**Hand-over after the customer visit: tail section for a 150 mm underwater vehicle**

The customer is a specialist maker of small torpedo-shaped survey vehicles, sold through dealers. They need a complete tail section that pushes the vehicle with a propeller and steers it with fins. Volume is 120 a year.

**What it must do**
- Work at 300 m in sea water, and stay dry if the vehicle ahead of it floods.
- Propulsion rated 500 W at 48 V. The vehicle supplies 13.5 A at most.
- Give at least 80 N of thrust at 4 knots. The propeller's support must carry 170 N.
- Steer in pitch, yaw and roll up to 6 knots, and keep pitch and yaw with one fin dead.
- Fins turn ±30° at 300°/s. Each sees 45 N of side force at 6 knots, and knocks of 100 N near its tip.
- A fin should hold its angle if its power fails.
- Lines and weed must not reach the blade tips from the side.

**What it must fit**
- Vehicle tube: 150 mm outside, 141 mm bore, with a mouth of 142.2 mm for the first 10 mm. Eight radial M3 screws, evenly spaced, sit 5.5 mm from its end.
- The vehicle's plug is a twelve-contact micro wet-mate type; its bulkhead half has a 1/2-20 UNF thread. Commands come over CAN or RS485. The vehicle carries fuse, contactor and anodes.
- At most 520 mm long behind the joint and 320 mm across the fins, for the transport case. At most 6.5 kg in air.

**Service and making**
- Dealers must renew the fin seals with hand tools, without opening the main hull joints.
- We are a small underwater-equipment workshop. This volume won't carry large dedicated tools, and two fitters do all assembly.

# The design

## What 300 m and 6 knots ask

- Sea pressure: 1,025 × 9.81 × 300 = 3.0 MPa.
- Fin torque: the stock stands 34 mm behind the nose of a 106 mm chord, and lift acts near 26.5 mm. 45 N × 7.5 mm = 0.34 N m. Should the lift's centre wander to 13 mm from the stock, it is 0.6 N m. The drag of gears, bush and seals asks about as much again, and I allow 1.4 N m.
- Inward push on a 10 mm stock: 3.0 MPa × 78.5 mm² = 236 N, always present at depth.
- Propeller: 1.4 N m at 2,950 rpm is 432 W.

## Main choices

| Question | Taken | Also weighed | Why it loses |
|---|---|---|---|
| Torque through the wall | magnets either side of a fixed can | rotating shaft seal | it wears at 2,950 rpm, and a leak floods the electronics |
| Steering | four fins, a servo each | two coupled pairs | no roll control; one dead servo loses an axis |
| Servo position | beside the stock, 1:1 gears | in line with the stock | opposite stocks end 61 mm apart; two 35 mm cases need 70 |
| Fin gearing | spur pair | worm | it holds without power, but a knocked fin can't yield |
| Shell | barrel, cone, thruster housing | one long shell | the servo core's screws would lie almost 200 mm deep |
| Blades | in a duct | open | lines reach the tips |

## A shell that opens at three seams

Bulkhead, barrel, cone and thruster housing join on spigots with two O-rings each. All joint screws lie outside the seals, so none pierces the dry space.

The barrel's wall is 3 mm: 3.0 × 75 / 3 = 75 MPa. The cone's wall behind the fin ports is also 3 mm, on a smaller radius. The bulkhead is 11 mm thick, since it carries full pressure if the vehicle floods: 1.24 × 3.0 × (63/11)² = 122 MPa at its middle, with a freely supported rim. At the heat plate's screw holes it is still about 113 MPa, which a hole's edge doubles to some 230 MPa, close to the bar's 240 MPa minimum proof stress.

## Driving a propeller without a shaft seal

A 42 mm, 500 W motor with a 4:1 planetary stage turns an inner magnet ring. The can between the rings is titanium, 0.6 mm thick there: 3.0 × 12.9 / 0.6 = 65 MPa. The rings should slip at about 4.3 N m, twice the drive's 2.1 N m peak. Grade 2 titanium may lose some 17 W to eddy currents.

The propeller runs on two ceramic bearings on the can, one ahead of the blades' middle and one behind it. The rear one takes thrust. 170 N on the can's shoulder, 44 mm², is 4 MPa. Nothing rubs on the thin wall.

The propeller is 95 mm across in a 97 mm throat. Five struts hold the duct against three blades, so two blades never pass struts together.

## Four fin drives round one cable passage

The servos stand like a pinwheel, which leaves the middle free for the motor leads; they come through a 16 mm hole in the frame. Each is rated 1.6 N m and limited to 2.1.

Gears are module 0.8 with 24 teeth. At 2.1 N m the tooth force is 2.1 / 0.0096 / cos 20° = 233 N. A 686 bearing inside the servo gear takes it (static rating 440 N), so the servo's spline carries torque only.

One piece, the gear housing, sets the centre distance: its stub carries the servo gear, and its eye fits round the fin's cartridge. It slides ±0.3 mm on the frame until the cartridge has placed it, and is then tightened.

Each stock runs in an acetal bush and a 698 bearing, 17.8 mm apart. A 100 N knock 140 mm from the hull's axis puts 444 N on the 698. Gear force at peak torque adds at most 345 N, together 790 N of its static 910. A separate thrust bearing takes the sea's push, and passes it to the 698's outer ring and the circlip.

## Materials and processes at 120 a year

| Pieces | Material | Process | What it asks of the shape |
|---|---|---|---|
| Bulkhead, barrel, cone, housing | 6061-T6 | turned, drilled, hard anodised; all but the bulkhead also milled and painted | spigots leave room for the coating |
| Motor carrier, cartridges, rotor spacers | 6061-T6 | turned; cartridges also milled | mating seats bored in one chucking |
| Gear housings, frame, heat plate | 6061-T6 | milled; frame turned first | eye and stub finished in one set-up |
| Gears | 42CrMo4 | hobbed | pointed tooth ends, to mesh blind |
| Stocks, magnet sleeve, hub retainer | 316 | turned; stocks also milled | stocks ground under bearings and seals |
| Rotor shaft; rotor sleeve | 430; 303 | turned | shaft bored from both ends |
| Can | titanium grade 2 | turned | thick root to hold it by |
| Propeller | 316 | investment cast, turned | fillets at the blades |
| Strut ring | A356 | investment cast, turned | fillets at the struts |
| Fins; duct and hub cap | acetal | milled; turned | open pockets |

Bought: gearmotor, servos, bearings, magnets, connector, seals and fasteners. The two circuit boards are FR4.

## Power and leads

The boards stand on the back of the bulkhead. The bridge's heat passes through a pad and the heat plate into it. (432 + 17) W / 0.80 / 48 V = 11.7 A, with 0.80 assumed for driver, motor and gearbox. The driver holds its intake to 12 A. Four servos at 1.2 A and 12 V add about 1.3 A, with their converter's loss.

Servo and motor leads pass the frame in slit grommets. Loops in the barrel let the bulkhead be drawn out while still plugged in.

## Assembly and dealer service

1. The servo core goes into the cone from the front.
2. Motor, carrier, housing and can go on as one thruster, then the strut ring.
3. The four cartridges go in from outside; the gear housings are tightened from the front.
4. Barrel and bulkhead close the hull. Propeller, duct and fins come last.

For new seals, two screws free a cartridge with its stock and gear. The gear's cross pin is then driven out, and the stock drawn from its seals. Any tooth may mesh on return: the servo finds both stops and stores their middle as zero.

## Check against the brief

| Target | Verdict |
|---|---|
| Vehicle joint and connector | met: spigot 140.86 mm, land 142.06 mm, before coating |
| CAN or RS485 | transceivers for both on the boards; to be tested |
| 520 mm long, 320 mm across | met: 469 mm, and 290 mm across, or up to 301 mm with the fins turned |
| 6.5 kg | to be weighed; 5.9 kg specified, with about 0.1 kg of leads |
| 300 m, vehicle flooded | to be tested; the bulkhead's hole edges have too little margin, and it must grow to 13 mm before release: 230 × (11/13)² = 165 MPa |
| 500 W, 13.5 A | motor met by its rating, but its heat, with only 27 of its 62 mm in the carrier, is still to be worked out; about 13.3 A, to be tested |
| 80 N at 4 knots | to be tested; estimate 98 N |
| 170 N on the propeller | can met: thrust adds 4 MPa at its shoulder and in its thin wall to the sea's 65, of grade 2's 275; the ceramic bearing's rating to be confirmed |
| ±30° at 300°/s | travel met, stops at 33°; speed under load to be tested |
| 45 N on a fin at 6 knots | 1.4 of the servo's 1.6 N m by estimate; to be tested |
| 100 N knock | in line with the stock, the fork reaches about 340 MPa: met only in cold-drawn 316 bar (380), which the drawing must name, not in soft bar (200); a knock on the trailing corner, 72 mm behind the stock, drives the fin to its stop with up to 7.2 N m. Missed there: a gear tooth presses on the cartridge's aluminium lug with 7.2 / 0.0090 = 800 N, about 830 MPa at the contact, and dents it. The lug needs a hardened steel face, and the fork's stress under this twist a sum, before both are tested |
| Steering with one fin dead | four independent fins steer pitch, yaw and roll, and three remain; control up to 6 knots to be tested |
| Hold without power | to be tested; by estimate the lift turns a fin with 0.34 N m at 6 knots, and drag holds about 0.6 N m. A stock 46 mm behind the nose would give the lift 0.88 N m, and the fin would turn. The fin holds while the lift's centre stays within 0.6 N m / 45 N = 13 mm of the stock, which is 21 to 47 mm behind the nose; tests must show what the drag really holds, and how far the centre wanders with the fin hard over |
| Blade tips guarded | met from the side, where the duct spans 43 mm and the tips within it 11 mm; the duct's ends are open, and fingers can reach the blades there. Before release the customer must confirm that the vehicle's contactor keeps the 48 V off until launch and cuts it before recovery |
| Seal renewal | met: two screws and a pin for each fin |
| Small workshop, two fitters | no large tools: the two castings, 95 and 116 mm across, need only small wax dies; assembly to be timed on the first build |

Weak spots still open: the servo's margin over 1.4 N m is small; should tests ask more than 1.6, a stronger servo must go in. The connector carries 27 A summed over its power pins, which some suppliers limit; the chosen one must confirm it. Stainless steel and titanium beside aluminium depend on sound coatings and the vehicle's anodes, whose electrical contact through the anodised joints is still to be measured; where it fails, a bonding screw on bare metal must be added.

design.py (build123d, millimetres) builds the pieces and their assembly, and ends with product, the parts list, where each made piece names the folder of its shop programs. Its other words: bodies: what moves as one, the first standing still; joins: how the copies of a body hold; joints: a tree, each at 0 in the pose drawn; couples: gears, screws, belts and cables; cables: drawn only; order: each copy with the way it comes from, and how far; show: about six seconds of the product at work; part_of: the larger machine; in_place: wound, tied or threaded where it sits; yearly: how many are made in a year; spec: the ratings, loads, sizes and flows of such a product; drives: what moves each axis; balances: it walks, flies, swims or balances; unit: two parts of one bought reducer or screw. Part 1 of 3:

FILE: design.py
"""Tail propulsion and steering section of a 150 mm AUV: four all-moving fins and a ducted, magnetically coupled propeller.

Stations run aft from the shoulder that meets the vehicle. Clock angles start at the top and grow toward port.
Round pieces are built about Z, which points aft, with X at clock 0. Profiles are (radius, z) or (radius, z, arc radius); a hollow arc is negative.
Pieces of a fin drive have X aft, and Z along the stock, measured from the hull's axis."""
import math

from build123d import *


# ---- Hull lines
HULL_R = 75
CYLINDER_END = 138
HULL_ARCS = [(400, 11), (900, 15.5)]  # radius, and the slope at which it ends; the last slope runs on as a cone
NECK_R, NECK_BLEND = 22, 20
BARREL_FRONT, CONE_FRONT, HOUSING_FRONT, HOUSING_END = 3, 165, 324, 396  # seams of cone and housing
EDGE = 0.2  # the edges at the seams and O-ring grooves are broken, for hands and seals
TRIM, SHOULDER_HEIGHT = 8.19, 74.19

# ---- Threads and seals
PITCH = {2.5: 0.45, 3: 0.5, 4: 0.7, 8: 1, 12.7: 1.27, 32: 1}
CLEARANCE = {2.5: 2.9, 3: 3.4, 4: 4.5}
CAP_HEAD = {2.5: 4.5, 3: 5.5, 4: 7}
SUNK_HEAD = {2.5: 5.6, 3: 6.72}  # ISO 10642
KEY = {2.5: 2, 3: 2.5, 4: 3}
GLAND = {1.5: (1.25, 2), 2: (1.5, 2.7), 2.5: (2, 3.4)}  # O-ring cord: depth and width of its groove
FIT, CLOSE, TIGHT = 0.03, 0.01, 0.003  # off the radius of a spigot, and of a close pilot; on that of a bearing's seat
OXIDE, PAINT = 0.02, 0.06  # what hard anodising and paint add to a face; wet seats and seal faces stay coated
HULL_FIT, COATED_FIT = FIT + 2 * OXIDE, FIT + OXIDE  # a spigot's play before coating: both faces anodised, or one
DOWEL_D, DOWEL_L, DOWEL_DEPTH = 3, 8, 4.5
PRESS = 0.03  # off the diameter of a hole that a pin is pressed into
EPOXY, COMPOUND = 0.05, 0.02  # bond lines, on the radius: of epoxy, and of retaining compound

# ---- Bulkhead; its joining ring fits a vehicle tube of 150 x 141, with a mouth of 142.2 x 10
LIP, RING_R, RING_BORE_R, FLOOR = -24, 70.5, 65, -2.5
RING_SEALS, RING_HOLES = (-18.7, -13.2), -5.5
LAND_R, LAND_FRONT = 71.1, -9  # the vehicle's screw holes pass the O-rings unsqueezed
RING_FOOT_R, RING_THREAD = 63, (4.9, 5.6)  # the ring thickens toward the wall, so that its holes stay blind
BULKHEAD_BACK, BULKHEAD_END, BARREL_BORE_R = 8.5, 29, 72
MOUTH_R, MOUTH_END, FRONT_THREAD = 72.6, 13, (6.5, 7.5)  # the O-rings pass the screw holes unsqueezed
BULKHEAD_SEALS, HULL_CORD = (18.5, 24), 2.5
FRONT_SCREWS, FRONT_CLOCKS = 10, range(0, 360, 45)
CONNECTOR_AT, CONNECTOR_THREAD = (45, 41), 12.7  # radius and clock; 1/2-20 UNF of a micro wet-mate connector
VENT_AT, VENT_THREAD = (54.5, 95), 8
LABELS, LABEL_L, LABEL_ARC = (86, 112), 25, 44

# ---- Joints of the hull: axial screws in scalloped pockets, outside the seals
POCKET_D, POCKET_DEPTH = 6.8, 10
CONE_SCREW_R, CONE_CLOCKS = 70, [22.5 + 45 * k for k in range(8)]
CONE_SPIGOT_R, CONE_SPIGOT, CONE_SEALS = 66, 150, (155, 160.5)
TAIL_SCREW_R, TAIL_CLOCKS = 35, range(15, 360, 60)
TAIL_SPIGOT_R, TAIL_SPIGOT, TAIL_SEALS, TAIL_CORD = 31, 310, (315, 320.3), 2
DOWEL_CLOCK = 45
PRY_W, PRY_DEPTH, PRY_FLOOR, PRY_CLOCKS = 12, 2, 70, (190, 350)  # notches for two levers in each end of the barrel
RIB_FACE, RIB_R, CONE_WALL = 203, 50, 3  # the rib that carries the fin ports, and the wall behind it: 62 MPa at 300 m
GROOVE_W, GROOVE_FRONT, GROOVE_END, GROOVE_FLOOR = 3, 335, 366, 29
GROOVE_CLOCKS, GROOVE_FAN = [a + 30 for a in TAIL_CLOCKS], (-15, 0, 15)  # three between two pockets, all sunk along the middle one's radius

# ---- Fins
FIN_STATION, FIN_CLOCKS, FIN_ANGLES, FIN_TRAVEL = 225, (45, 135, 225, 315), (2, -9, 9, 8), 30
CHORD, NOSE, FIN_TIP, ROOT_GAP = 106, -34, 145, 4  # the lift acts about 7.5 ahead of the stock, little enough for the drag of gears and seals to hold
FIN_THICKNESS, TRAILING_EDGE = 0.12, 1  # NACA 0012
FORK_W, FORK_T, FORK_TOP, FORK_CORNER, TONGUE, FORK_SCREWS = 9, 12, 85.5, 2, 5, (73.5, 81)
STOCK_D, JOURNAL_D, COLLAR_D, COLLAR, COLLAR_TOP, RECESS_FLOOR = 8, 10, 15.5, 64.3, 65.5, 63.5  # the pin hole passes the seals untouched
CAP_D, CAP_SEAT, CAP_SCREW_Y, CAP_SCREW_SEAT = 36, 58, 14, 60
CAP_THREAD = (4.8, 5.6)  # tapped and drilled depth; the holes stay blind
PORT_D, PORT_CHAMFER, PORT_SEALS, STOCK_SEALS, SMALL_CORD = 22, 0.6, (52.4, 55.4), (57.1, 54.2), 1.5
STOCK_BUSH, STOCK_BUSH_Z, BUSH_CHAMFER = (JOURNAL_D, 12, 4.5), 59, 0.3  # wet, 18 above the ball bearing: 570 N under a knock on the tip
BUSH_SEAT_R, BUSH_SEAT_L = STOCK_BUSH[1] / 2 + OXIDE, 5  # 12 H7 once anodised; the bush ends flush with the recess's floor, clear of the stock's collar
FIN_BEARING, FIN_BEARING_Z = (STOCK_D, 19, 6), 40.5
THRUST_BEARING, THRUST_WASHER_T, SHIM = (STOCK_D, 16, 5), 1.5, (13, 19, 0.5)  # F8-16M; it passes the sea's push of 236 N through the shim to the 698's outer ring
STOCK_END, CARTRIDGE_END, LUG_END, STOP_ANGLE, STOP_R = 30.5, 38.7, 33, 33, 10  # the sector's end teeth stop against the cartridge's lug
MODULE, TEETH, BACKLASH, GEAR_Z, GEAR_W = 0.8, 24, 0.04, 32, 6  # the pair bears centres 0.11 closer
GEAR_TIP_R, GEAR_ROOT_R, POINTING = MODULE * (TEETH + 2) / 2, MODULE * (TEETH - 2.5) / 2, 1.25  # the teeth are pointed at the ends that meet first
PITCH_R, TOOTH_ANGLE, GEAR_TOP = MODULE * TEETH / 2, 360 / TEETH, GEAR_Z + GEAR_W
BASE_R = PITCH_R * math.cos(math.radians(20))
SECTOR_TEETH, SECTOR_CUT, GEAR_HUB_R = 10, 4, 5.6  # the fin's gear loses its other teeth to an arc slot of this width
SECTOR_HALF = (SECTOR_TEETH - 1) * TOOTH_ANGLE / 2
SECTOR_TURN = 90 - SECTOR_HALF  # from the chord to the first tooth
PIN_D, PIN_L, PIN_Z = 3, 16, GEAR_Z + GEAR_W / 2  # with the fin centred both its ends lie clear of the lug, and it is driven out either way

# ---- Servo core: four standard-size servos in a pinwheel, each with its gear on a housing of its own
SERVO_Y = 2 * PITCH_R
SERVO_L, SERVO_W, SERVO_BOTTOM, SERVO_TOP, SERVO_NOSE = 40, 20, -8.5, 26.5, 10
EAR_SEAT, EAR_L, EAR_W, EAR_T, EAR_HOLES_X, EAR_HOLES_Y = 19, 7, 18, 2.5, (-14, 34), (-5, 5)  # 48 x 10 of a standard servo
SPLINE_D, SPLINE_ROOT_D, SPLINE_TEETH, SPLINE_Z, SPLINE_L = 5.9, 5.4, 25, 28.8, 3.3  # 25T servo spline
BOOT, BOOT_Z = 4, -3.5  # of the lead, in the middle of the front end
GEAR_BEARING = (6, 13, 5)  # 686, in the plane of the teeth: it takes their 233 N at most, of its static 440 N, and the spline only the torque
GEAR_BEARING_Z, CUP_HUB_R, CUP_RELIEF_R, END_PLAY = PIN_Z - GEAR_BEARING[2] / 2, 8.2, 5.6, 0.3
BOX_FRONT, BOX_BACK, BOX_FLOOR, BOX_ROOF, BOX_TOP, BOX_WALL = -18, 38, 30, CARTRIDGE_END, 42, 2  # the gear housing, shut round the mesh
LEG_END, LEG_T, DECK_TOP, RIM_Y, RIM_TOP = EAR_SEAT + EAR_T, 7, 33, 25.5, 37  # its legs stand on the servo's ears; its outer rim is lowered to pass the rib
BOX_CORNERS, STUB_TIP, STUB_SHOULDER_R = (9, 12, 4.5, 2, 2, 20, 4), 33, 4
EYE_W, EYE_SLACK, EYE_CHAMFER, STUB_CHAMFER = PORT_D, 0.5, 0.5, 0.3  # the eye fits the cartridge across, and is slack lengthwise; eye and stub set the centres within 0.11
TENON, TENON_H, TENON_AT, TENON_CHAMFER, FLOAT = (25, 4), 1.3, (9.5, 39), 0.3, 0.3  # in its groove the housing slides this far each way, until the cartridge has placed it
TENON_PLAY = 0.08  # across the groove, so that the housing always comes down on the frame's face
BOX_SCREWS, FLOAT_HOLE = [(y, 34) for y in (0, SERVO_Y)], 3.8
FRAME_FRONT, FRAME_BACK, FRAME_R, FRAME_DISH_R = RIB_FACE - 3, FIN_STATION + BOX_FRONT, 59, 46  # a shut disc, which keeps the service loops from the gears
FRAME_PILOT_R, TENON_GROOVE, TENON_DEPTH = RIB_R - CLOSE - OXIDE, (TENON[0] + 2 * FLOAT, TENON[1] + TENON_PLAY), TENON_H + 0.2
FRAME_SCREW, FRAME_DOWEL, DOWEL_SLOT = (53.5, -13), (18, -52), (4, DOWEL_D + 2 * CLOSE)
PASSAGE_D, BUSH_BORE, LEAD_HOLE_D, LEAD_D = 16, 7.5, 11, 2.5  # the holes pass the plugs, and slit grommets then grip the leads

# ---- Thruster
MOTOR_D, MOTOR_L, REDUCER_L, REDUCER_FACE, REDUCTION = 42, 62, 30, 364, 4
MOTOR_SOCKETS, MOTOR_PLUGS = {"phases": (45, 11, 5.5), "hall": (225, 10, 4)}, (286, 303)  # clock, width and height; stations, with the plugs in
REDUCER_SCREW_R, REDUCER_CLOCKS, OUTPUT_D, OUTPUT_L, KEY_W = 17.5, range(45, 360, 90), 8, 18, 2
CARRIER_R, CARRIER_FRONT, CARRIER_WALL, CARRIER_END = 23, 306.5, 369, 385.5
CARRIER_SCREW_R, CARRIER_CLOCKS = 26.2, range(0, 360, 90)
ROTOR_BEARING, ROTOR_BEARINGS, SPACER_L = (15, 24, 5), (370, 379), 4  # 6802
SHAFT_FRONT, SHAFT_R, KEYWAY_END = 367, 8.75, 383
MAGNETS, MAGNET_L, INNER_MAGNET_D, OUTER_MAGNET = 420.5, 19, 23.6, (28.2, 35)  # they slip at about 4.3 N m
CAN_FRONT, CAN_SPIGOT_R, CAN_SEALS, CAN_FLANGE_R, CAN_FLANGE = 386.5, 15, (389.7, 393.2), 20.5, 400
CAN_R, CAN_WALL, CAN_BOTTOM, CAN_BACK, STUB_END = 12.9, 0.6, 440.5, 443, 458
CAN_SCREW_R, CAN_SCREW_SEAT = 18, 406
FRONT_BEARING, FRONT_BEARING_Z = (30, 37, 4), 415  # ceramic 6706, bonded between a shoulder and a circlip in the hub; it floats on the can's thick root
WET_BEARING, WET_BEARING_Z = (10, 26, 8), 445  # ceramic 6000 on the stub, behind the blades; it takes the thrust both ways
SLEEVE_WALL, SLEEVE_FLANGE, SLEEVE_END = 0.5, 1, 441.5  # it shuts the outer magnet in

# ---- Struts, duct and propeller
STRUT_CLOCKS, STRUT_CHORDS, STRUT_T, STRUT_ROOT, STRUT_SWEEP = range(40, 360, 72), (14, 12), 3.6, 403.6, 5.5
STRUT_BLEND, BLADE_BLEND = 1.5, 1
CAN_CLOCKS = range(4, 360, 72)
STRUT_HUB_END, INLET_R, DUCT_R, DUCT_FRONT, DUCT_SEAT_R, DUCT_SEAT_END = 412, 51, 58, 404, 54.5, 413
DUCT_END, DUCT_END_R, THROAT_R, THROAT = 447, 51.2, 48.5, 420
DUCT_SCREWS, DUCT_CLOCKS, DUCT_SCREW_TOP = 408.5, range(45, 360, 60), 56.8
HUB_R, HUB_FRONT, HUB_END, PROPELLER_R = 20, 413, 443, 47.5
HUB_THREAD, HUB_THREAD_END, RELIEF_W, BOSS_R, BOSS_END, HUB_EYE_R = 32, 450, 2, 14.6, 454.5, 11.5  # M32x1 for the cap
BLADES, BLADE_STATION, BLADE_PITCH, BLADE_EDGE, BLADE_CLOCK = 3, 422.5, 142, 1.2, 98  # at 2950 rpm about 1.4 N m, and 10 kgf at 4 knots
BLADE_SECTIONS = [(17, 19, 4), (27, 22, 3.2), (37, 25, 2.4), (48, 26, 1.6)]  # radius, chord, thickness
HUB_CAP_END, HUB_CAP_END_R, HUB_CAP_ARC = 461, 11, 22.5
RETAINER_R, RETAINER_END = 8, 467

# ---- Boards on the back of the bulkhead
BOARD_T, BOARD_CORNER, STANDOFF_L = 1.6, 3, 35
DRIVER_OUTLINE, DRIVE_OUTLINE = (-40, -44, 40, 16), (-46, -31, 54, 23)
BOARD_HOLES = [(x, y) for x in (-35, 35) for y in (-27, 12)]
HEAT_PLATE_T, HEAT_BOSS_H, HEAT_BOSS_D, HEAT_PAD = 2.5, 7, 7, (-22, -29, 22, -13)  # the bosses touch the board only where it has no copper
PAD_T, PAD_GAP = 1, 0.8  # the thermal pad, free and squeezed
HEAT_SCREWS = [(-22, 2), (22, 2)]
DRIVER_Z = BULKHEAD_BACK + HEAT_BOSS_H
DRIVE_Z = DRIVER_Z + BOARD_T + STANDOFF_L
CAPACITOR_D, CAPACITOR_H, CAPACITORS = 12.5, 25, [(-31, -14), (31, -12)]
DRIVER_SOCKETS = {"power": (29.5, -38), "phases": (0, -38), "hall": (-30, -39), "control": (-15, -39)}
DRIVE_SOCKETS = {"power": (43, 0), "bus": (-19, -26), "thruster": (43, -15), "control": (-3, -26)}
POWER_PINS, POWER_HOLE = (-3.6, 3.6), 4.5  # XT60
PHASE_PITCH, PHASE_HOLE, PHASE_BODY = 3.5, 1.9, (11.5, 5.3)  # MR30
PHASE_PINS = (-PHASE_PITCH, 0, PHASE_PITCH)
SERVO_SOCKETS, SPARE_SOCKET = [(x, 18) for x in (-24, -12, 0, 12)], (24, 18)


def hull_knots():
    """Ends of the hull's arcs: radius, station, arc radius, and the arc's centre."""
    r, x, slope, knots = HULL_R, CYLINDER_END, 0, []
    for arc, end in HULL_ARCS:
        centre = (r - arc * math.cos(slope), x - arc * math.sin(slope))
        slope = math.radians(end)
        r, x = centre[0] + arc * math.cos(slope), centre[1] + arc * math.sin(slope)
        knots.append((r, x, arc, centre))
    return knots


def hull_r(x):
    if x <= CYLINDER_END:
        return HULL_R
    for r, end, arc, centre in hull_knots():
        if x <= end:
            return centre[0] + math.sqrt(arc**2 - (x - centre[1]) ** 2)
    return r - (x - end) * math.tan(math.radians(HULL_ARCS[-1][1]))


def hull_line(front, back, offset=0, origin=0):
    """The hull's profile between two stations."""
    ends = [(CYLINDER_END, None), *((x, arc) for _, x, arc, _ in hull_knots()), (math.inf, None)]
    line = [(hull_r(front) + offset, front - origin)]
    for x, arc in ends:
        if x > front:
            x = min(x, back)
            line.append((hull_r(x) + offset, x - origin, arc) if arc else (hull_r(x) + offset, x - origin))
            if x == back:
                return line


def hull_skin(front, back):
    """The hull's profile between two seams, with both edges broken."""
    return [(hull_r(front) - EDGE, front), *hull_line(front + EDGE, back - EDGE), (hull_r(back) - EDGE, back)]


def seal_grooves(r, stations, cord):
    """O-ring grooves in a spigot: floor radius, middle, width."""
    return [(r - GLAND[cord][0], z, GLAND[cord][1]) for z in stations]


def polar(r, clock):
    return r * math.cos(math.radians(clock)), r * math.sin(math.radians(clock))


TAPER = math.radians(HULL_ARCS[-1][1])
NECK_FRONT = HOUSING_FRONT + (hull_r(HOUSING_FRONT) - NECK_R) / math.tan(TAPER) + NECK_BLEND * math.tan(TAPER / 2)

# ---- Turned profiles, front to back
BULKHEAD_OUT = [(RING_R - 0.7, LIP), (RING_R - HULL_FIT, LIP + 1.8), (RING_R - HULL_FIT, LAND_FRONT - 1.5), (LAND_R - HULL_FIT, LAND_FRONT), (LAND_R - HULL_FIT, 0),
                (HULL_R - 0.3, 0), (HULL_R, 0.3), (HULL_R, BARREL_FRONT - EDGE), (HULL_R - EDGE, BARREL_FRONT),
                (MOUTH_R - HULL_FIT, BARREL_FRONT), (MOUTH_R - HULL_FIT, MOUTH_END),
                (BARREL_BORE_R - HULL_FIT, MOUTH_END + 1.5), (BARREL_BORE_R - HULL_FIT, BULKHEAD_END - 1.5), (BARREL_BORE_R - 0.6, BULKHEAD_END)]
BULKHEAD_FRONT_IN = [(RING_BORE_R + 0.5, LIP), (RING_BORE_R, LIP + 0.5), (RING_FOOT_R, FLOOR), (0, FLOOR)]
BULKHEAD_BACK_IN = [(0, BULKHEAD_BACK), (62, BULKHEAD_BACK), (62, 13), (67.5, 16), (67.5, BULKHEAD_END - EDGE), (67.5 + EDGE, BULKHEAD_END)]
BARREL_OUT = [(HULL_R - 0.3, BARREL_FRONT), *hull_line(BARREL_FRONT + 0.3, CONE_FRONT - EDGE), (hull_r(CONE_FRONT) - EDGE, CONE_FRONT)]
BARREL_IN = [(MOUTH_R + 0.3, BARREL_FRONT), (MOUTH_R, BARREL_FRONT + 0.8), (MOUTH_R, MOUTH_END + 0.5), (BARREL_BORE_R, MOUTH_END + 2.5), (BARREL_BORE_R, 146), (CONE_SPIGOT_R, 151),
             (CONE_SPIGOT_R, CONE_FRONT - 1.6), (CONE_SPIGOT_R + 0.6, CONE_FRONT)]
CONE_OUT = [(CONE_SPIGOT_R - 0.6, CONE_SPIGOT), (CONE_SPIGOT_R - HULL_FIT, CONE_SPIGOT + 1.5), (CONE_SPIGOT_R - HULL_FIT, CONE_FRONT), *hull_skin(CONE_FRONT, HOUSING_FRONT)]
CONE_IN = [(62, CONE_SPIGOT), (61.5, CONE_SPIGOT + 0.5), (61.5, CONE_FRONT), (63.3, CONE_FRONT + 5), (63.3, RIB_FACE), (RIB_R + 0.5, RIB_FACE), (RIB_R, RIB_FACE + 0.5),
           (RIB_R, 235), (hull_r(256) - CONE_WALL, 248), *((hull_r(x) - CONE_WALL, x) for x in (256, 278, 311)),
           (TAIL_SPIGOT_R, 312), (TAIL_SPIGOT_R, HOUSING_FRONT - 1.6), (TAIL_SPIGOT_R + 0.6, HOUSING_FRONT)]
HOUSING_OUT = [(TAIL_SPIGOT_R - 0.6, TAIL_SPIGOT), (TAIL_SPIGOT_R - HULL_FIT, TAIL_SPIGOT + 1.5), (TAIL_SPIGOT_R - HULL_FIT, HOUSING_FRONT),
               (hull_r(HOUSING_FRONT + EDGE) - EDGE, HOUSING_FRONT), *hull_line(HOUSING_FRONT + EDGE, NECK_FRONT - NECK_BLEND * math.sin(TAPER)),
               (NECK_R, NECK_FRONT, -NECK_BLEND), (NECK_R, HOUSING_END - EDGE), (NECK_R - EDGE, HOUSING_END)]
HOUSING_IN = [(CARRIER_R + 0.5, TAIL_SPIGOT), (CARRIER_R, TAIL_SPIGOT + 0.5), (CARRIER_R, CARRIER_WALL + 1), (CAN_SPIGOT_R, CARRIER_WALL + 1),
              (CAN_SPIGOT_R, HOUSING_END - 1.2), (CAN_SPIGOT_R + 0.45, HOUSING_END)]
CARRIER_OUT = [(29, CARRIER_FRONT), (29, TAIL_SPIGOT), (CARRIER_R - COATED_FIT, TAIL_SPIGOT), (CARRIER_R - COATED_FIT, CARRIER_WALL - 0.7), (CARRIER_R - 0.7, CARRIER_WALL),
               (13.5, CARRIER_WALL), (13.5, CARRIER_END - 0.5), (13, CARRIER_END)]
CARRIER_IN = [(MOTOR_D / 2 + 0.55, CARRIER_FRONT), (MOTOR_D / 2 + 0.05, CARRIER_FRONT + 0.5), (MOTOR_D / 2 + 0.05, REDUCER_FACE), (ROTOR_BEARING[1] / 2 + 0.5, REDUCER_FACE),
              (ROTOR_BEARING[1] / 2, REDUCER_FACE + 0.5), (ROTOR_BEARING[1] / 2, ROTOR_BEARINGS[1] + ROTOR_BEARING[2]), (10.75, ROTOR_BEARINGS[1] + ROTOR_BEARING[2]), (10.75, CARRIER_END)]
SHAFT_OUT = [(7, SHAFT_FRONT), (7.5 + TIGHT, SHAFT_FRONT + 0.5), (7.5 + TIGHT, ROTOR_BEARINGS[1] + ROTOR_BEARING[2]), (SHAFT_R, ROTOR_BEARINGS[1] + ROTOR_BEARING[2]), (SHAFT_R, MAGNETS),
             (7.47, MAGNETS), (7.47, MAGNETS + MAGNET_L - 0.5), (7, MAGNETS + MAGNET_L)]
SHAFT_IN = [(OUTPUT_D / 2, SHAFT_FRONT), (OUTPUT_D / 2, KEYWAY_END), (5.5, KEYWAY_END), (5.5, MAGNETS + MAGNET_L)]
SHAFT_GROOVE = (7.1, ROTOR_BEARINGS[0] - 0.4, 0.8)
ROOT_R, FRONT_END, WET_END = FRONT_BEARING[0] / 2 - CLOSE, FRONT_BEARING_Z + FRONT_BEARING[2], WET_BEARING_Z + WET_BEARING[2]
CAN_OUT = [(CAN_SPIGOT_R - 0.5, CAN_FRONT), (CAN_SPIGOT_R - COATED_FIT, CAN_FRONT + 1.2), (CAN_SPIGOT_R - COATED_FIT, HOUSING_END), (CAN_FLANGE_R - FIT, HOUSING_END),
           (CAN_FLANGE_R - FIT, CAN_FLANGE - 0.4), (CAN_FLANGE_R - 0.4, CAN_FLANGE), (ROOT_R, CAN_FLANGE), (ROOT_R, FRONT_END - 0.4), (ROOT_R - 0.4, FRONT_END),
           (CAN_R, FRONT_END), (CAN_R, CAN_BACK - 1), (CAN_R - 1, CAN_BACK), (6.25, CAN_BACK), (6.25, WET_BEARING_Z),
           (WET_BEARING[0] / 2 - CLOSE, WET_BEARING_Z), (WET_BEARING[0] / 2 - CLOSE, STUB_END - 0.5), (4.5, STUB_END)]
CAN_IN = [(CAN_R - CAN_WALL + 0.4, CAN_FRONT), (CAN_R - CAN_WALL, CAN_FRONT + 0.4), (CAN_R - CAN_WALL, CAN_BOTTOM), (0, CAN_BOTTOM)]
STRUT_HUB_IN = [(CAN_FLANGE_R + 0.4, HOUSING_END + 0.1), (CAN_FLANGE_R + PAINT, HOUSING_END + 0.4), (CAN_FLANGE_R + PAINT, CAN_FLANGE), (15.3, CAN_FLANGE),
                (15.3, CAN_SCREW_SEAT), (16.2, CAN_SCREW_SEAT), (16.2, STRUT_HUB_END)]
DUCT_SEAT = [(DUCT_R, DUCT_FRONT), (DUCT_SEAT_R - FIT, DUCT_FRONT), (DUCT_SEAT_R - FIT, DUCT_SEAT_END - 0.5), (DUCT_SEAT_R - 0.5, DUCT_SEAT_END)]
DUCT_OUT = [(DUCT_R, DUCT_FRONT), (DUCT_END_R + 0.1, DUCT_END - 0.6), (DUCT_END_R - 0.5, DUCT_END)]
DUCT_IN = [(DUCT_SEAT_R + 0.55, DUCT_FRONT), (DUCT_SEAT_R + 0.05, DUCT_FRONT + 0.5), (DUCT_SEAT_R + 0.05, DUCT_SEAT_END + 0.2), (INLET_R, DUCT_SEAT_END + 0.2),
           (THROAT_R, THROAT), (THROAT_R, DUCT_END - 0.5), (THROAT_R + 0.5, DUCT_END)]
HUB_OUT = [(HUB_R, HUB_FRONT), (HUB_R, HUB_END), (HUB_THREAD / 2, HUB_END), (HUB_THREAD / 2, HUB_THREAD_END - 0.8), (HUB_THREAD / 2 - 0.8, HUB_THREAD_END),
           (BOSS_R, HUB_THREAD_END), (BOSS_R, BOSS_END - 0.4), (BOSS_R - 0.4, BOSS_END)]
HUB_RELIEF = (HUB_THREAD / 2 - 0.8, HUB_END + RELIEF_W / 2, RELIEF_W)
SLEEVE_R, POCKET_R, FRONT_SEAT_R = OUTER_MAGNET[0] / 2, OUTER_MAGNET[1] / 2 + EPOXY, FRONT_BEARING[1] / 2 + COMPOUND
HUB_IN = [(FRONT_SEAT_R + 0.3, HUB_FRONT), (FRONT_SEAT_R, HUB_FRONT + 0.3), (FRONT_SEAT_R, FRONT_END), (POCKET_R + 0.3, FRONT_END),
          (POCKET_R, FRONT_END + 0.3), (POCKET_R, MAGNETS + MAGNET_L), (SLEEVE_R, MAGNETS + MAGNET_L), (SLEEVE_R, SLEEVE_END + 0.5),
          (WET_BEARING[1] / 2 - TIGHT, SLEEVE_END + 2.5), (WET_BEARING[1] / 2 - TIGHT, WET_END), (HUB_EYE_R, WET_END), (HUB_EYE_R, BOSS_END)]
HUB_GROOVE, FRONT_GROOVE = (WET_BEARING[1] / 2 + 0.6, WET_BEARING_Z - 0.4, 0.8), (FRONT_BEARING[1] / 2 + 0.5, FRONT_BEARING_Z - 0.4, 0.8)
SLEEVE_OUT = [(POCKET_R - FIT, MAGNETS - SLEEVE_FLANGE), (POCKET_R - FIT, MAGNETS), (SLEEVE_R - FIT, MAGNETS), (SLEEVE_R - FIT, SLEEVE_END - 0.6), (SLEEVE_R - 0.25, SLEEVE_END)]
SLEEVE_IN = [(SLEEVE_R - FIT - SLEEVE_WALL, MAGNETS - SLEEVE_FLANGE), (SLEEVE_R - FIT - SLEEVE_WALL, SLEEVE_END)]
HUB_CAP_OUT = [(HUB_R, HUB_END), (HUB_CAP_END_R, HUB_CAP_END, HUB_CAP_ARC)]
HUB_CAP_MOUTH_R = HUB_RELIEF[0] + GLAND[SMALL_CORD][0]  # it grips an O-ring in the relief of the hub's thread, whose friction locks the cap both ways
HUB_CAP_IN = [(HUB_CAP_MOUTH_R + 0.35, HUB_END), (HUB_CAP_MOUTH_R, HUB_END + 0.6), (HUB_CAP_MOUTH_R, HUB_END + RELIEF_W), (HUB_THREAD / 2, HUB_END + RELIEF_W),
              (HUB_THREAD / 2, HUB_THREAD_END + RELIEF_W), (BOSS_R + 0.2, HUB_THREAD_END + RELIEF_W),
              (BOSS_R + 0.2, BOSS_END + 0.2), (RETAINER_R + 0.5, BOSS_END + 0.2), (RETAINER_R + 0.5, HUB_CAP_END)]
HUB_CAP_RELIEF = (HUB_THREAD / 2 + 0.2, HUB_THREAD_END + RELIEF_W / 2, RELIEF_W)
RETAINER_OUT = [(6.25, WET_END), (6.25, WET_END + 1), (RETAINER_R, WET_END + 1), (RETAINER_R, RETAINER_END - 3), (5.5, RETAINER_END)]
RETAINER_IN = [(WET_BEARING[0] / 2, WET_END), (WET_BEARING[0] / 2, STUB_END + 0.5), (CLEARANCE[4] / 2, STUB_END + 0.5), (CLEARANCE[4] / 2, RETAINER_END)]
SHIM_Z = FIN_BEARING_Z + FIN_BEARING[2]
THRUST_Z = SHIM_Z + SHIM[2]
STOCK_SHOULDER = THRUST_Z + THRUST_BEARING[2]
SEAT_R, JOURNAL_R = STOCK_D / 2 - CLOSE / 2, JOURNAL_D / 2 - CLOSE  # the stock slides in by hand, so that no force goes through the balls
STOCK_OUT = [(3.6, STOCK_END), (SEAT_R, STOCK_END + 1), (SEAT_R, STOCK_SHOULDER), (4.7, STOCK_SHOULDER), (JOURNAL_R, STOCK_SHOULDER + 0.8), (JOURNAL_R, COLLAR),
             (COLLAR_D / 2, COLLAR), (COLLAR_D / 2, FORK_TOP)]
PLUG_R = PORT_D / 2 - CLOSE - 2 * OXIDE
CARTRIDGE_OUT = [(PORT_D / 2 - 0.5, LUG_END), (PLUG_R, LUG_END + 1), (PLUG_R, CAP_SEAT), (CAP_D / 2 - 0.1, CAP_SEAT), (CAP_D / 2 - 0.1, 70)]
CARTRIDGE_IN = [(FIN_BEARING[1] / 2 + 0.3, LUG_END), (FIN_BEARING[1] / 2, LUG_END + 0.3), (FIN_BEARING[1] / 2, THRUST_Z), (THRUST_BEARING[1] / 2 + 0.1, THRUST_Z),
                (THRUST_BEARING[1] / 2 + 0.1, STOCK_SHOULDER + END_PLAY), (JOURNAL_D / 2 + 0.1, STOCK_SHOULDER + END_PLAY), (JOURNAL_D / 2 + 0.1, 70)]
STOCK_GROOVES = [(JOURNAL_D / 2 + GLAND[SMALL_CORD][0], z, GLAND[SMALL_CORD][1]) for z in STOCK_SEALS]
BUSH_SEAT, RING_GROOVE = (BUSH_SEAT_R, STOCK_BUSH_Z + BUSH_SEAT_L / 2, BUSH_SEAT_L), (FIN_BEARING[1] / 2 + 0.4, FIN_BEARING_Z - 0.4, 0.8)
FIN_GEAR_OUT = [(GEAR_TIP_R - 0.5, GEAR_Z), (GEAR_TIP_R, GEAR_Z + 0.5), (GEAR_TIP_R, GEAR_TOP), (GEAR_HUB_R, GEAR_TOP), (GEAR_HUB_R, FIN_BEARING_Z - 0.2)]
SERVO_GEAR_OUT = [(CUP_HUB_R - 0.4, SPLINE_Z), (CUP_HUB_R, SPLINE_Z + 0.4), (CUP_HUB_R, GEAR_Z), (GEAR_TIP_R, GEAR_Z), (GEAR_TIP_R, GEAR_TOP)]
CUP_R, CUP_FLOOR = GEAR_BEARING[1] / 2 - CLOSE / 2, GEAR_BEARING_Z - END_PLAY
SERVO_GEAR_IN = [(0, CUP_FLOOR), (CUP_RELIEF_R, CUP_FLOOR), (CUP_RELIEF_R, GEAR_BEARING_Z), (CUP_R, GEAR_BEARING_Z), (CUP_R, GEAR_TOP - 0.3), (CUP_R + 0.3, GEAR_TOP)]
STUB_R, STUB_SHOULDER = GEAR_BEARING[0] / 2 - CLOSE / 2, GEAR_BEARING_Z + GEAR_BEARING[2] + END_PLAY
STUB = [(STUB_R - STUB_CHAMFER, STUB_TIP), (STUB_R, STUB_TIP + STUB_CHAMFER), (STUB_R, STUB_SHOULDER), (STUB_SHOULDER_R, STUB_SHOULDER), (STUB_SHOULDER_R, BOX_ROOF)]
FRAME_OUT = [(FRAME_R, FRAME_FRONT), (FRAME_R, RIB_FACE), (FRAME_PILOT_R, RIB_FACE), (FRAME_PILOT_R, FRAME_BACK - 0.5), (FRAME_PILOT_R - 0.5, FRAME_BACK)]
FRAME_IN = [(FRAME_DISH_R + 1, FRAME_FRONT), (FRAME_DISH_R, RIB_FACE), (PASSAGE_D / 2, RIB_FACE), (PASSAGE_D / 2, FRAME_BACK)]
SPACERS = {"outer": (21.4, ROTOR_BEARING[1] - 0.06, SPACER_L - 0.05), "inner": (ROTOR_BEARING[0] + 0.1, 17.6, SPACER_L)}  # bore, outside, length


# ---- Sketches and cuts that the pieces share
def section(outside, inside=(), plane=Plane.XZ):
    """The half section between two profiles; without an inside it reaches the axis."""
    inside = list(inside) or [(0, outside[0][1]), (0, outside[-1][1])]
    loop = [*outside, *inside[::-1], outside[0]]
    with BuildSketch(plane) as sketch:
        with BuildLine():
            for a, b in zip(loop, loop[1:]):
                if len(b) > 2:
                    RadiusArc(a[:2], b[:2], -b[2])
                elif a[:2] != b:
                    Line(a[:2], b)
        make_face()
    return sketch.sketch


def band(r0, r1, z0, z1):
    return section([(r1, z0), (r1, z1)], [(r0, z0), (r0, z1)])


def cut_grooves(grooves, toward):
    for r, z, width in grooves:
        revolve(band(*sorted((r, toward)), z - width / 2, z + width / 2), Axis.Z, mode=Mode.SUBTRACT)


def cut_hull_grooves(r, stations, cord):
    """O-ring grooves in a spigot of the hull, with their edges broken."""
    lip = r - HULL_FIT
    for floor, z, width in seal_grooves(r, stations, cord):
        front, back = z - width / 2, z + width / 2
        mouth = [(lip + EDGE, front - 2 * EDGE), (lip + EDGE, back + 2 * EDGE)]
        revolve(section(mouth, [(lip - EDGE, front), (floor, front), (floor, back), (lip - EDGE, back)]), Axis.Z, mode=Mode.SUBTRACT)


def sink(d, depth, above=0):
    """A flat-bottomed hole down from each location."""
    with Locations((0, 0, -depth)):
        Cylinder(d / 2, depth + above, align=(Align.CENTER, Align.CENTER, Align.MIN), mode=Mode.SUBTRACT)


def lead_in(d, chamfer):
    with Locations((0, 0, -chamfer)):
        Cone(d / 2, d / 2 + chamfer, chamfer, align=(Align.CENTER, Align.CENTER, Align.MIN), mode=Mode.SUBTRACT)


def tapped(size, thread, depth):
    sink(size, thread, 0.2)
    sink(size - PITCH[size], depth)


def countersunk(size, depth, above=0.5):
    sink(CLEARANCE[size], depth)
    cone = SUNK_HEAD[size] / 2 - CLEARANCE[size] / 2
    with Locations((0, 0, -cone)):
        Cone(CLEARANCE[size] / 2, SUNK_HEAD[size] / 2 + above, cone + above, align=(Align.CENTER, Align.CENTER, Align.MIN), mode=Mode.SUBTRACT)


def axial(r, clocks, z, aft=True):
    """Places on a bolt circle, looking aft or forward."""
    return [Pos(*polar(r, a), z) * Rot(0 if aft else 180, 0, 0) for a in clocks]


def radial(r, clocks, z):
    """Places round the hull, looking outward, with X aft."""
    return [Plane((*polar(r, a), z), x_dir=(0, 0, 1), z_dir=(*polar(1, a), 0)).location for a in clocks]


FIN_PORTS = radial(0, FIN_CLOCKS, FIN_STATION)
CORE = Rot(0, 0, FIN_CLOCKS[0])  # the servo frame has X along the first stock
QUARTERS = [Rot(0, 0, 90 * k) for k in range(4)]
FRAME_SCREWS = [(q * Pos(*FRAME_SCREW)).position for q in QUARTERS]
RIB_DOWEL = CORE * Pos(*FRAME_DOWEL, RIB_FACE) * Rot(180, 0, 0)
SCREW_TOP = HULL_R - 0.1
THREAD, DRILLED = 7, 9  # under the screws of the hull's joints


# ---- Pressure hull
def make_bulkhead():
    with BuildPart() as part:
        revolve(section(BULKHEAD_OUT, BULKHEAD_FRONT_IN + BULKHEAD_BACK_IN), Axis.Z)
        cut_hull_grooves(RING_R, RING_SEALS, HULL_CORD)
        cut_hull_grooves(BARREL_BORE_R, BULKHEAD_SEALS, HULL_CORD)
        with Locations(*radial(LAND_R, FRONT_CLOCKS, RING_HOLES)):
            tapped(3, *RING_THREAD)
        with Locations(*radial(MOUTH_R, FRONT_CLOCKS, FRONT_SCREWS)):
            tapped(3, *FRONT_THREAD)
        for (r, clock), thread in ((CONNECTOR_AT, CONNECTOR_THREAD), (VENT_AT, VENT_THREAD)):
            with Locations(*axial(r, [clock], BULKHEAD_BACK)):
                sink(thread, BULKHEAD_BACK - FLOOR)
        with Locations(*[(x, y, BULKHEAD_BACK) for x, y in HEAT_SCREWS]):
            tapped(3, 4.5, 5.5)
    return part.part


def make_barrel():
    with BuildPart() as part:
        revolve(section(BARREL_OUT, BARREL_IN), Axis.Z)
        with Locations(*radial(SCREW_TOP, FRONT_CLOCKS, FRONT_SCREWS)):
            countersunk(3, 4)
        with Locations(*axial(CONE_SCREW_R, CONE_CLOCKS, CONE_FRONT)):
            tapped(3, THREAD, DRILLED)
        with Locations(*axial(CONE_SCREW_R, [DOWEL_CLOCK], CONE_FRONT)):
            sink(DOWEL_D - PRESS, DOWEL_DEPTH)
        with BuildSketch(*[Plane(p) for z in (BARREL_FRONT, CONE_FRONT) for p in radial(PRY_FLOOR, PRY_CLOCKS, z)]):
            SlotOverall(PRY_W, 2 * PRY_DEPTH, rotation=90)
        extrude(amount=10, mode=Mode.SUBTRACT)
    return part.part


def make_cone():
    with BuildPart() as part:
        revolve(section(CONE_OUT, CONE_IN), Axis.Z)
        cut_hull_grooves(CONE_SPIGOT_R, CONE_SEALS, HULL_CORD)
        with Locations(*axial(CONE_SCREW_R, CONE_CLOCKS, CONE_FRONT + POCKET_DEPTH)):
            sink(POCKET_D, 0, 60)
            sink(CLEARANCE[3], POCKET_DEPTH)
        with Locations(*axial(CONE_SCREW_R, [DOWEL_CLOCK], CONE_FRONT, aft=False)):
            sink(DOWEL_D + 0.1, DOWEL_DEPTH)
        with Locations(*axial(TAIL_SCREW_R, TAIL_CLOCKS, HOUSING_FRONT)):
            tapped(3, THREAD, DRILLED)
        with Locations(*axial(TAIL_SCREW_R, [DOWEL_CLOCK], HOUSING_FRONT), RIB_DOWEL):
            sink(DOWEL_D - PRESS, DOWEL_DEPTH)
        with Locations(*[port * Pos(0, 0, CAP_SEAT) for port in FIN_PORTS]):
            sink(CAP_D, 0, 15)
            sink(PORT_D, 15)
            lead_in(PORT_D, PORT_CHAMFER)
            with Locations((0, -CAP_SCREW_Y), (0, CAP_SCREW_Y)):
                tapped(3, *CAP_THREAD)
        with Locations(*[CORE * Pos(p.X, p.Y, RIB_FACE) * Rot(180, 0, 0) for p in FRAME_SCREWS]):
            tapped(3, THREAD, DRILLED)
    return part.part


def groove_line(fan):
    """A cooling groove, seen along the middle radius of its three: the height of its floor, and its two centres as (station, side)."""
    ends = (GROOVE_FRONT + GROOVE_W / 2, GROOVE_END + GROOVE_W / 2)
    return polar(GROOVE_FLOOR, fan)[0], [(x, polar(hull_r(x), fan)[1]) for x in ends]


def make_housing():
    with BuildPart() as part:
        revolve(section(HOUSING_OUT, HOUSING_IN), Axis.Z)
        cut_hull_grooves(TAIL_SPIGOT_R, TAIL_SEALS, TAIL_CORD)
        with Locations(*axial(TAIL_SCREW_R, TAIL_CLOCKS, HOUSING_FRONT + POCKET_DEPTH)):
            sink(POCKET_D, 0, 30)
            sink(CLEARANCE[3], POCKET_DEPTH)
        with Locations(*axial(TAIL_SCREW_R, [DOWEL_CLOCK], HOUSING_FRONT, aft=False)):
            sink(DOWEL_D + 0.1, DOWEL_DEPTH)
        for floor, (front, back) in map(groove_line, GROOVE_FAN):
            with BuildSketch(*[Plane(p) for p in radial(floor, GROOVE_CLOCKS, 0)]):
                SlotCenterPoint((Vector(front) + Vector(back)) / 2, front, GROOVE_W)
            extrude(amount=10, mode=Mode.SUBTRACT)
        with Locations(*axial(CARRIER_SCREW_R, CARRIER_CLOCKS, TAIL_SPIGOT, aft=False)):
            tapped(2.5, 5.5, 7)
        with Locations(*axial(CAN_SCREW_R, CAN_CLOCKS, HOUSING_END)):
            tapped(2.5, 7, 8.5)
    return part.part


# ---- Thruster
def make_carrier():
    with BuildPart() as part:
        revolve(section(CARRIER_OUT, CARRIER_IN), Axis.Z)
        with Locations(*axial(CARRIER_SCREW_R, CARRIER_CLOCKS, TAIL_SPIGOT)):
            sink(CLEARANCE[2.5], TAIL_SPIGOT - CARRIER_FRONT)
        with Locations(*axial(REDUCER_SCREW_R, REDUCER_CLOCKS, CARRIER_WALL)):
            countersunk(3, CARRIER_WALL - REDUCER_FACE, 1)
    return part.part


def make_rotor_shaft():
    with BuildPart() as part:
        revolve(section(SHAFT_OUT, SHAFT_IN), Axis.Z)
        cut_grooves([SHAFT_GROOVE], SHAFT_R)
        with Locations((0, 0, SHAFT_FRONT)):  # keyway to DIN 6885
            Box(OUTPUT_D / 2 + 1, KEY_W, KEYWAY_END - SHAFT_FRONT, align=(Align.MIN, Align.CENTER, Align.MIN), mode=Mode.SUBTRACT)
    return part.part


def ring_profiles(bore, outside, length, edge=0.2):
    return [[(r + step, 0), (r, edge), (r, length - edge), (r + step, length)] for r, step in ((outside / 2, -edge), (bore / 2, edge))]


def make_ring(bore, outside, length, edge=0.2):
    with BuildPart() as part:
        revolve(section(*ring_profiles(bore, outside, length, edge)), Axis.Z)
    return part.part


def make_rotor_spacer():
    return make_ring(*SPACERS["outer"])


def make_rotor_sleeve():
    return make_ring(*SPACERS["inner"])


def make_can():
    with BuildPart() as part:
        revolve(section(CAN_OUT, [*CAN_IN, (0, STUB_END)]), Axis.Z)
        cut_grooves(seal_grooves(CAN_SPIGOT_R, CAN_SEALS, SMALL_CORD), CAN_FLANGE_R)
        with Locations(*axial(CAN_SCREW_R, CAN_CLOCKS, CAN_FLANGE)):
            sink(CLEARANCE[2.5], CAN_FLANGE - HOUSING_END)
        with Locations((0, 0, STUB_END)):
            tapped(4, 10.5, 13)
    return part.part


def strut_station(r):
    return STRUT_ROOT + (r - NECK_R) * math.tan(math.radians(STRUT_SWEEP))


def roots(part, *radii):
    """The edges where struts or blades meet the round faces of these radii."""
    curves = [e for e in part.edges() if e.geom_type not in (GeomType.CIRCLE, GeomType.LINE)]
    return [e for e in curves if any(abs(math.hypot((e @ 0.5).X, (e @ 0.5).Y) - r) < 1 for r in radii)]


def make_strut_casting(stock=0):
    """Hub, struts and inlet ring, with stock on the faces that are turned."""
    nose = (DUCT_R - INLET_R) / 2
    with BuildPart() as part:
        revolve(section([(NECK_R, HOUSING_END + 0.1 - stock), (NECK_R, STRUT_HUB_END + stock)]), Axis.Z)
        seat = [(DUCT_R, DUCT_FRONT + stock), (DUCT_SEAT_R + stock, DUCT_FRONT + stock), (DUCT_SEAT_R + stock, DUCT_SEAT_END + stock)] if stock else DUCT_SEAT
        front = DUCT_FRONT - 0.25
        revolve(section([(INLET_R + nose, front - nose), (DUCT_R, front, nose), *seat, (INLET_R, DUCT_SEAT_END + stock), (INLET_R, front), (INLET_R + nose, front - nose, nose)],
                        [(INLET_R + nose, front - nose)]), Axis.Z)
        for clock in STRUT_CLOCKS:
            for r, chord in zip((NECK_R - 1, INLET_R + 2.2), STRUT_CHORDS):
                with BuildSketch(Plane(radial(r, [clock], strut_station(r))[0])):
                    Ellipse(chord / 2, STRUT_T / 2)
            loft()
        fillet(roots(part, NECK_R, INLET_R), STRUT_BLEND)
        if stock:
            corner = [e for e in part.edges().filter_by(GeomType.CIRCLE) if abs(e.radius - DUCT_SEAT_R - stock) < 0.01]
            fillet(ShapeList(corner).group_by(Axis.Z)[0], stock)
    return part.part

def make_strut_ring():
    with BuildPart() as part:
        add(make_strut_casting())
        revolve(section(STRUT_HUB_IN), Axis.Z, mode=Mode.SUBTRACT)
        with Locations(*axial(CAN_SCREW_R, CAN_CLOCKS, CAN_SCREW_SEAT)):
            sink(5, 0, STRUT_HUB_END - CAN_SCREW_SEAT)
            sink(CLEARANCE[2.5], CAN_SCREW_SEAT - CAN_FLANGE)
        with Locations(*radial(DUCT_SEAT_R, DUCT_CLOCKS, DUCT_SCREWS)):
            sink(2.5, DUCT_SEAT_R - INLET_R + 0.2)
    return part.part


def make_duct():
    with BuildPart() as part:
        revolve(section(DUCT_OUT, DUCT_IN), Axis.Z)
        with Locations(*radial(DUCT_SCREW_TOP, DUCT_CLOCKS, DUCT_SCREWS)):
            countersunk(2.5, 4, 1.5)
    return part.part


def blade_plane(r):
    """The plane of a blade's section, with X along its chord."""
    angle = math.atan(BLADE_PITCH / (2 * math.pi * r))
    return Plane((r, 0, BLADE_STATION), x_dir=(0, math.cos(angle), math.sin(angle)), z_dir=(1, 0, 0))


def make_blade():
    with BuildPart() as part:
        for r, chord, thickness in BLADE_SECTIONS:
            end, edge = (chord - BLADE_EDGE) / 2, BLADE_EDGE / 2
            arc = (end**2 + thickness**2 / 4 - edge**2) / (thickness - BLADE_EDGE)  # of the faces, which run smoothly into the edges
            x, y = end * arc / (arc - edge), edge * (arc - thickness / 2) / (arc - edge)
            with BuildSketch(blade_plane(r)):
                with BuildLine():
                    ThreePointArc((-x, y), (0, thickness / 2), (x, y))
                    ThreePointArc((x, y), (chord / 2, 0), (x, -y))
                    ThreePointArc((x, -y), (0, -thickness / 2), (-x, -y))
                    ThreePointArc((-x, -y), (-chord / 2, 0), (-x, y))
                make_face()
        loft()
        revolve(band(0, PROPELLER_R, HUB_FRONT - 5, HUB_END), Axis.Z, mode=Mode.INTERSECT)
    return part.part


def make_propeller_casting(stock=0):
    with BuildPart() as part:
        revolve(section([(HUB_R, HUB_FRONT - stock), (HUB_R, BOSS_END + stock)] if stock else HUB_OUT), Axis.Z)
        with PolarLocations(0, BLADES):
            add(make_blade())
        fillet(roots(part, HUB_R), BLADE_BLEND)
    return part.part


def make_propeller():
    with BuildPart() as part:
        add(make_propeller_casting())
        revolve(section(HUB_IN), Axis.Z, mode=Mode.SUBTRACT)
        cut_grooves([HUB_GROOVE, FRONT_GROOVE], 0)
        cut_grooves([HUB_RELIEF], HUB_R)
    return part.part


def make_magnet_sleeve():
    with BuildPart() as part:
        revolve(section(SLEEVE_OUT, SLEEVE_IN), Axis.Z)
    return part.part


def make_hub_cap():
    with BuildPart() as part:
        revolve(section(HUB_CAP_OUT, HUB_CAP_IN), Axis.Z)
        cut_grooves([HUB_CAP_RELIEF], 0)
    return part.part


def make_retainer():
    with BuildPart() as part:
        revolve(section(RETAINER_OUT, RETAINER_IN), Axis.Z)
    return part.part


# ---- Fins and their drives
def fin_half_thickness(x):
    s = min(max((x - NOSE) / CHORD, 0), 1)
    naca = 0.2969 * math.sqrt(s) - 0.1260 * s - 0.3516 * s**2 + 0.2843 * s**3 - 0.1036 * s**4
    return 5 * FIN_THICKNESS * CHORD * naca + s**3 * TRAILING_EDGE / 2


def fin_root():
    """The root's edge, as (z, x), which follows the hull."""
    return hull_line(FIN_STATION + NOSE - 1, FIN_STATION + NOSE + CHORD + 1, ROOT_GAP, FIN_STATION)


MERIDIAN = Plane((0, 0, 0), x_dir=(0, 0, 1), z_dir=(0, 1, 0))  # radius up, stations along X


def fork_outline(play=0):
    with BuildSketch(Plane.XZ) as sketch:
        with Locations((0, COLLAR_TOP - 5)):
            Rectangle(FORK_W + 2 * play, FORK_TOP - COLLAR_TOP + 5 + play, align=(Align.CENTER, Align.MIN))
        fillet(sketch.vertices().group_by(Axis.Y)[-1], FORK_CORNER)
    return sketch.sketch


def make_fin():
    stations = [NOSE + CHORD * (1 - math.cos(math.pi * k / 24)) / 2 for k in range(25)]
    upper = [(x, fin_half_thickness(x)) for x in stations]
    with BuildPart() as part:
        with BuildSketch(Plane.XY.offset(FIN_TIP)):
            with BuildLine():
                Spline(*upper[::-1], *[(x, -y) for x, y in upper[1:]])
                Line((upper[-1][0], -upper[-1][1]), upper[-1])
            make_face()
        extrude(amount=-100)
        extrude(section(fin_root(), plane=MERIDIAN), amount=10, both=True, mode=Mode.SUBTRACT)
        for side in (-1, 1):
            extrude(Pos(0, side * TONGUE / 2 - side * 0.03) * fork_outline(0.05), amount=6, dir=(0, side, 0), mode=Mode.SUBTRACT)
        with Locations(*[Pos(0, -TONGUE, z) * Rot(90, 0, 0) for z in FORK_SCREWS]):
            sink(2.6, 2 * TONGUE)
    return part.part


def make_stock():
    with BuildPart() as part:
        revolve(section(STOCK_OUT), Axis.Z)
        revolve(band(0, COLLAR_D, COLLAR_TOP, FORK_TOP), Axis.Z, mode=Mode.SUBTRACT)
        with BuildPart():
            extrude(fork_outline(), amount=FORK_T / 2, both=True)
            split(bisect_by=Plane.XY.offset(COLLAR_TOP))
        with Locations((0, 0, COLLAR_TOP + 0.5)):
            Box(COLLAR_D, TONGUE, FORK_TOP, align=(Align.CENTER, Align.CENTER, Align.MIN), mode=Mode.SUBTRACT)
        with Locations(*[Pos(0, -FORK_T / 2, z) * Rot(90, 0, 0) for z in FORK_SCREWS]):
            countersunk(2.5, FORK_T / 2, 0)
            sink(2.5, FORK_T)
        with Locations(Pos(0, 0, PIN_Z) * Rot(0, 90, 0)):
            sink(PIN_D - PRESS, STOCK_D, STOCK_D)
    return part.part


def half_tooth(r):
    """Half the angle of an involute tooth at this radius."""
    involute = lambda r: math.tan(math.acos(BASE_R / r)) - math.acos(BASE_R / r)
    return math.degrees((math.pi * MODULE / 2 - BACKLASH) / 2 / PITCH_R + involute(PITCH_R) - involute(max(r, BASE_R)))


def lug_face(x):
    """A point on either face of the stop lug, which lies flat against the flank of the sector's end tooth."""
    angle = SECTOR_TURN - STOP_ANGLE - half_tooth(STOP_R)
    x0, y0 = polar(STOP_R, angle)
    return x, y0 + (abs(x) - x0) * math.tan(math.radians(angle) + math.acos(BASE_R / STOP_R))


def make_cartridge():
    with BuildPart() as part:
        revolve(section(CARTRIDGE_OUT, CARTRIDGE_IN), Axis.Z)
        hull = section(hull_line(FIN_STATION - CAP_D, FIN_STATION + CAP_D, origin=FIN_STATION), plane=MERIDIAN)
        revolve(hull.rotate(Axis.X, -45), Axis.X, 90, mode=Mode.INTERSECT)
        cut_grooves(seal_grooves(PORT_D / 2, PORT_SEALS, SMALL_CORD), CAP_D)
        cut_grooves([*STOCK_GROOVES, BUSH_SEAT, RING_GROOVE], 0)
        with Locations((0, 0, RECESS_FLOOR)):
            sink(COLLAR_D + 0.6, 0, 10)
            lead_in(2 * BUSH_SEAT_R, BUSH_CHAMFER)
        with Locations((0, -CAP_SCREW_Y, CAP_SCREW_SEAT), (0, CAP_SCREW_Y, CAP_SCREW_SEAT)):
            sink(6, 0, 10)
            sink(CLEARANCE[3], CAP_SCREW_SEAT - CAP_SEAT)
        with BuildSketch(Plane.XY.offset(LUG_END)):  # the skirt is cut away but for the stop lug
            Polygon(lug_face(-PORT_D), lug_face(0), lug_face(PORT_D), (0, PORT_D), align=None)
        extrude(amount=CARTRIDGE_END - LUG_END, mode=Mode.SUBTRACT)
    return part.part


def gear_outline(z):
    """Involute teeth of 20 degrees, the first on X."""
    foot = half_tooth(GEAR_ROOT_R) + 0.6
    with BuildSketch(Plane.XY.offset(z)) as sketch:
        with BuildLine():
            for k in range(TEETH):
                middle = k * TOOTH_ANGLE
                for side in (-1, 1):
                    ThreePointArc(*[polar(r, middle + side * half_tooth(r)) for r in (BASE_R, PITCH_R, GEAR_TIP_R)])
                    Line(polar(GEAR_ROOT_R, middle + side * foot), polar(BASE_R, middle + side * half_tooth(BASE_R)))
                Line(polar(GEAR_TIP_R, middle - half_tooth(GEAR_TIP_R)), polar(GEAR_TIP_R, middle + half_tooth(GEAR_TIP_R)))
                Line(polar(GEAR_ROOT_R, middle + foot), polar(GEAR_ROOT_R, middle + TOOTH_ANGLE - foot))
        make_face()
    return sketch.sketch


def spline_points(play=0):
    return [polar((SPLINE_ROOT_D if k % 2 else SPLINE_D) / 2 + play, k * 180 / SPLINE_TEETH) for k in range(2 * SPLINE_TEETH)]


def tooth_pointing():
    """A V of 90 degrees down from z = 0, along the first gap between the teeth."""
    with BuildPart() as cut:
        with BuildSketch(Plane.YZ.offset(GEAR_ROOT_R)):
            Polygon((0, -POINTING), (POINTING, 0), (-POINTING, 0), align=None)
        extrude(amount=3 * MODULE)
        with Locations((GEAR_ROOT_R, 0, -POINTING)):
            Cone(0, POINTING, POINTING, align=(Align.CENTER, Align.CENTER, Align.MIN))
    return cut.part.rotate(Axis.Z, 180 / TEETH)


SECTOR_SLOT = [polar(GEAR_TIP_R, a) for a in (SECTOR_TEETH * TOOTH_ANGLE, SECTOR_HALF + 180, -TOOTH_ANGLE)]
PIN_HOLE = Rot(0, 0, -SECTOR_TURN) * Pos(GEAR_TIP_R - SECTOR_CUT / 2, 0, PIN_Z) * Rot(0, 90, 0)


def make_fin_gear():
    pointing = tooth_pointing()
    with BuildPart() as part:
        extrude(gear_outline(GEAR_Z), amount=FIN_BEARING_Z - GEAR_Z, dir=(0, 0, 1))
        revolve(section(FIN_GEAR_OUT), Axis.Z, mode=Mode.INTERSECT)
        with BuildSketch(Plane.XY.offset(GEAR_Z)):
            SlotArc(Edge.make_three_point_arc(*SECTOR_SLOT), SECTOR_CUT)
        extrude(amount=GEAR_W, dir=(0, 0, 1), mode=Mode.SUBTRACT)
        with Locations(*[Pos(0, 0, GEAR_Z) * Rot(0, 0, k * TOOTH_ANGLE) * Rot(180, 0, 0) for k in range(1, SECTOR_TEETH)]):
            add(pointing, mode=Mode.SUBTRACT)
        with Locations((0, 0, FIN_BEARING_Z)):
            sink(STOCK_D, FIN_BEARING_Z)
        with Locations(PIN_HOLE):
            sink(PIN_D, 2 * GEAR_TIP_R, 1)
    return part.part


def make_servo_gear():
    """A cup, with the servo's spline in its floor and a ball bearing inside its teeth."""
    pointing = tooth_pointing()
    with BuildPart() as part:
        extrude(gear_outline(GEAR_Z), amount=GEAR_W, dir=(0, 0, 1))
        revolve(section(SERVO_GEAR_OUT[:3]), Axis.Z)
        revolve(section(SERVO_GEAR_IN[1:]), Axis.Z, mode=Mode.SUBTRACT)
        with Locations((0, 0, GEAR_TOP)):
            with PolarLocations(0, TEETH):
                add(pointing, mode=Mode.SUBTRACT)
        with BuildSketch(Plane.XY.offset(SPLINE_Z)):
            Polygon(*spline_points(CLOSE), align=None)
        extrude(amount=CUP_FLOOR - SPLINE_Z, mode=Mode.SUBTRACT)
    return part.part


BOX_R, LEG_Y = EYE_W / 2 + BOX_WALL, SERVO_Y - EAR_W / 2
BOX_FACE = Plane((BOX_FRONT, 0, 0), x_dir=(0, -1, 0), z_dir=(-1, 0, 0))
EAR_HOLES = [Pos(x, SERVO_Y + y, LEG_END) * Rot(180, 0, 0) for x in EAR_HOLES_X for y in EAR_HOLES_Y]
BOX_HOLES = [BOX_FACE.location * Pos(-y, z) for y, z in BOX_SCREWS]
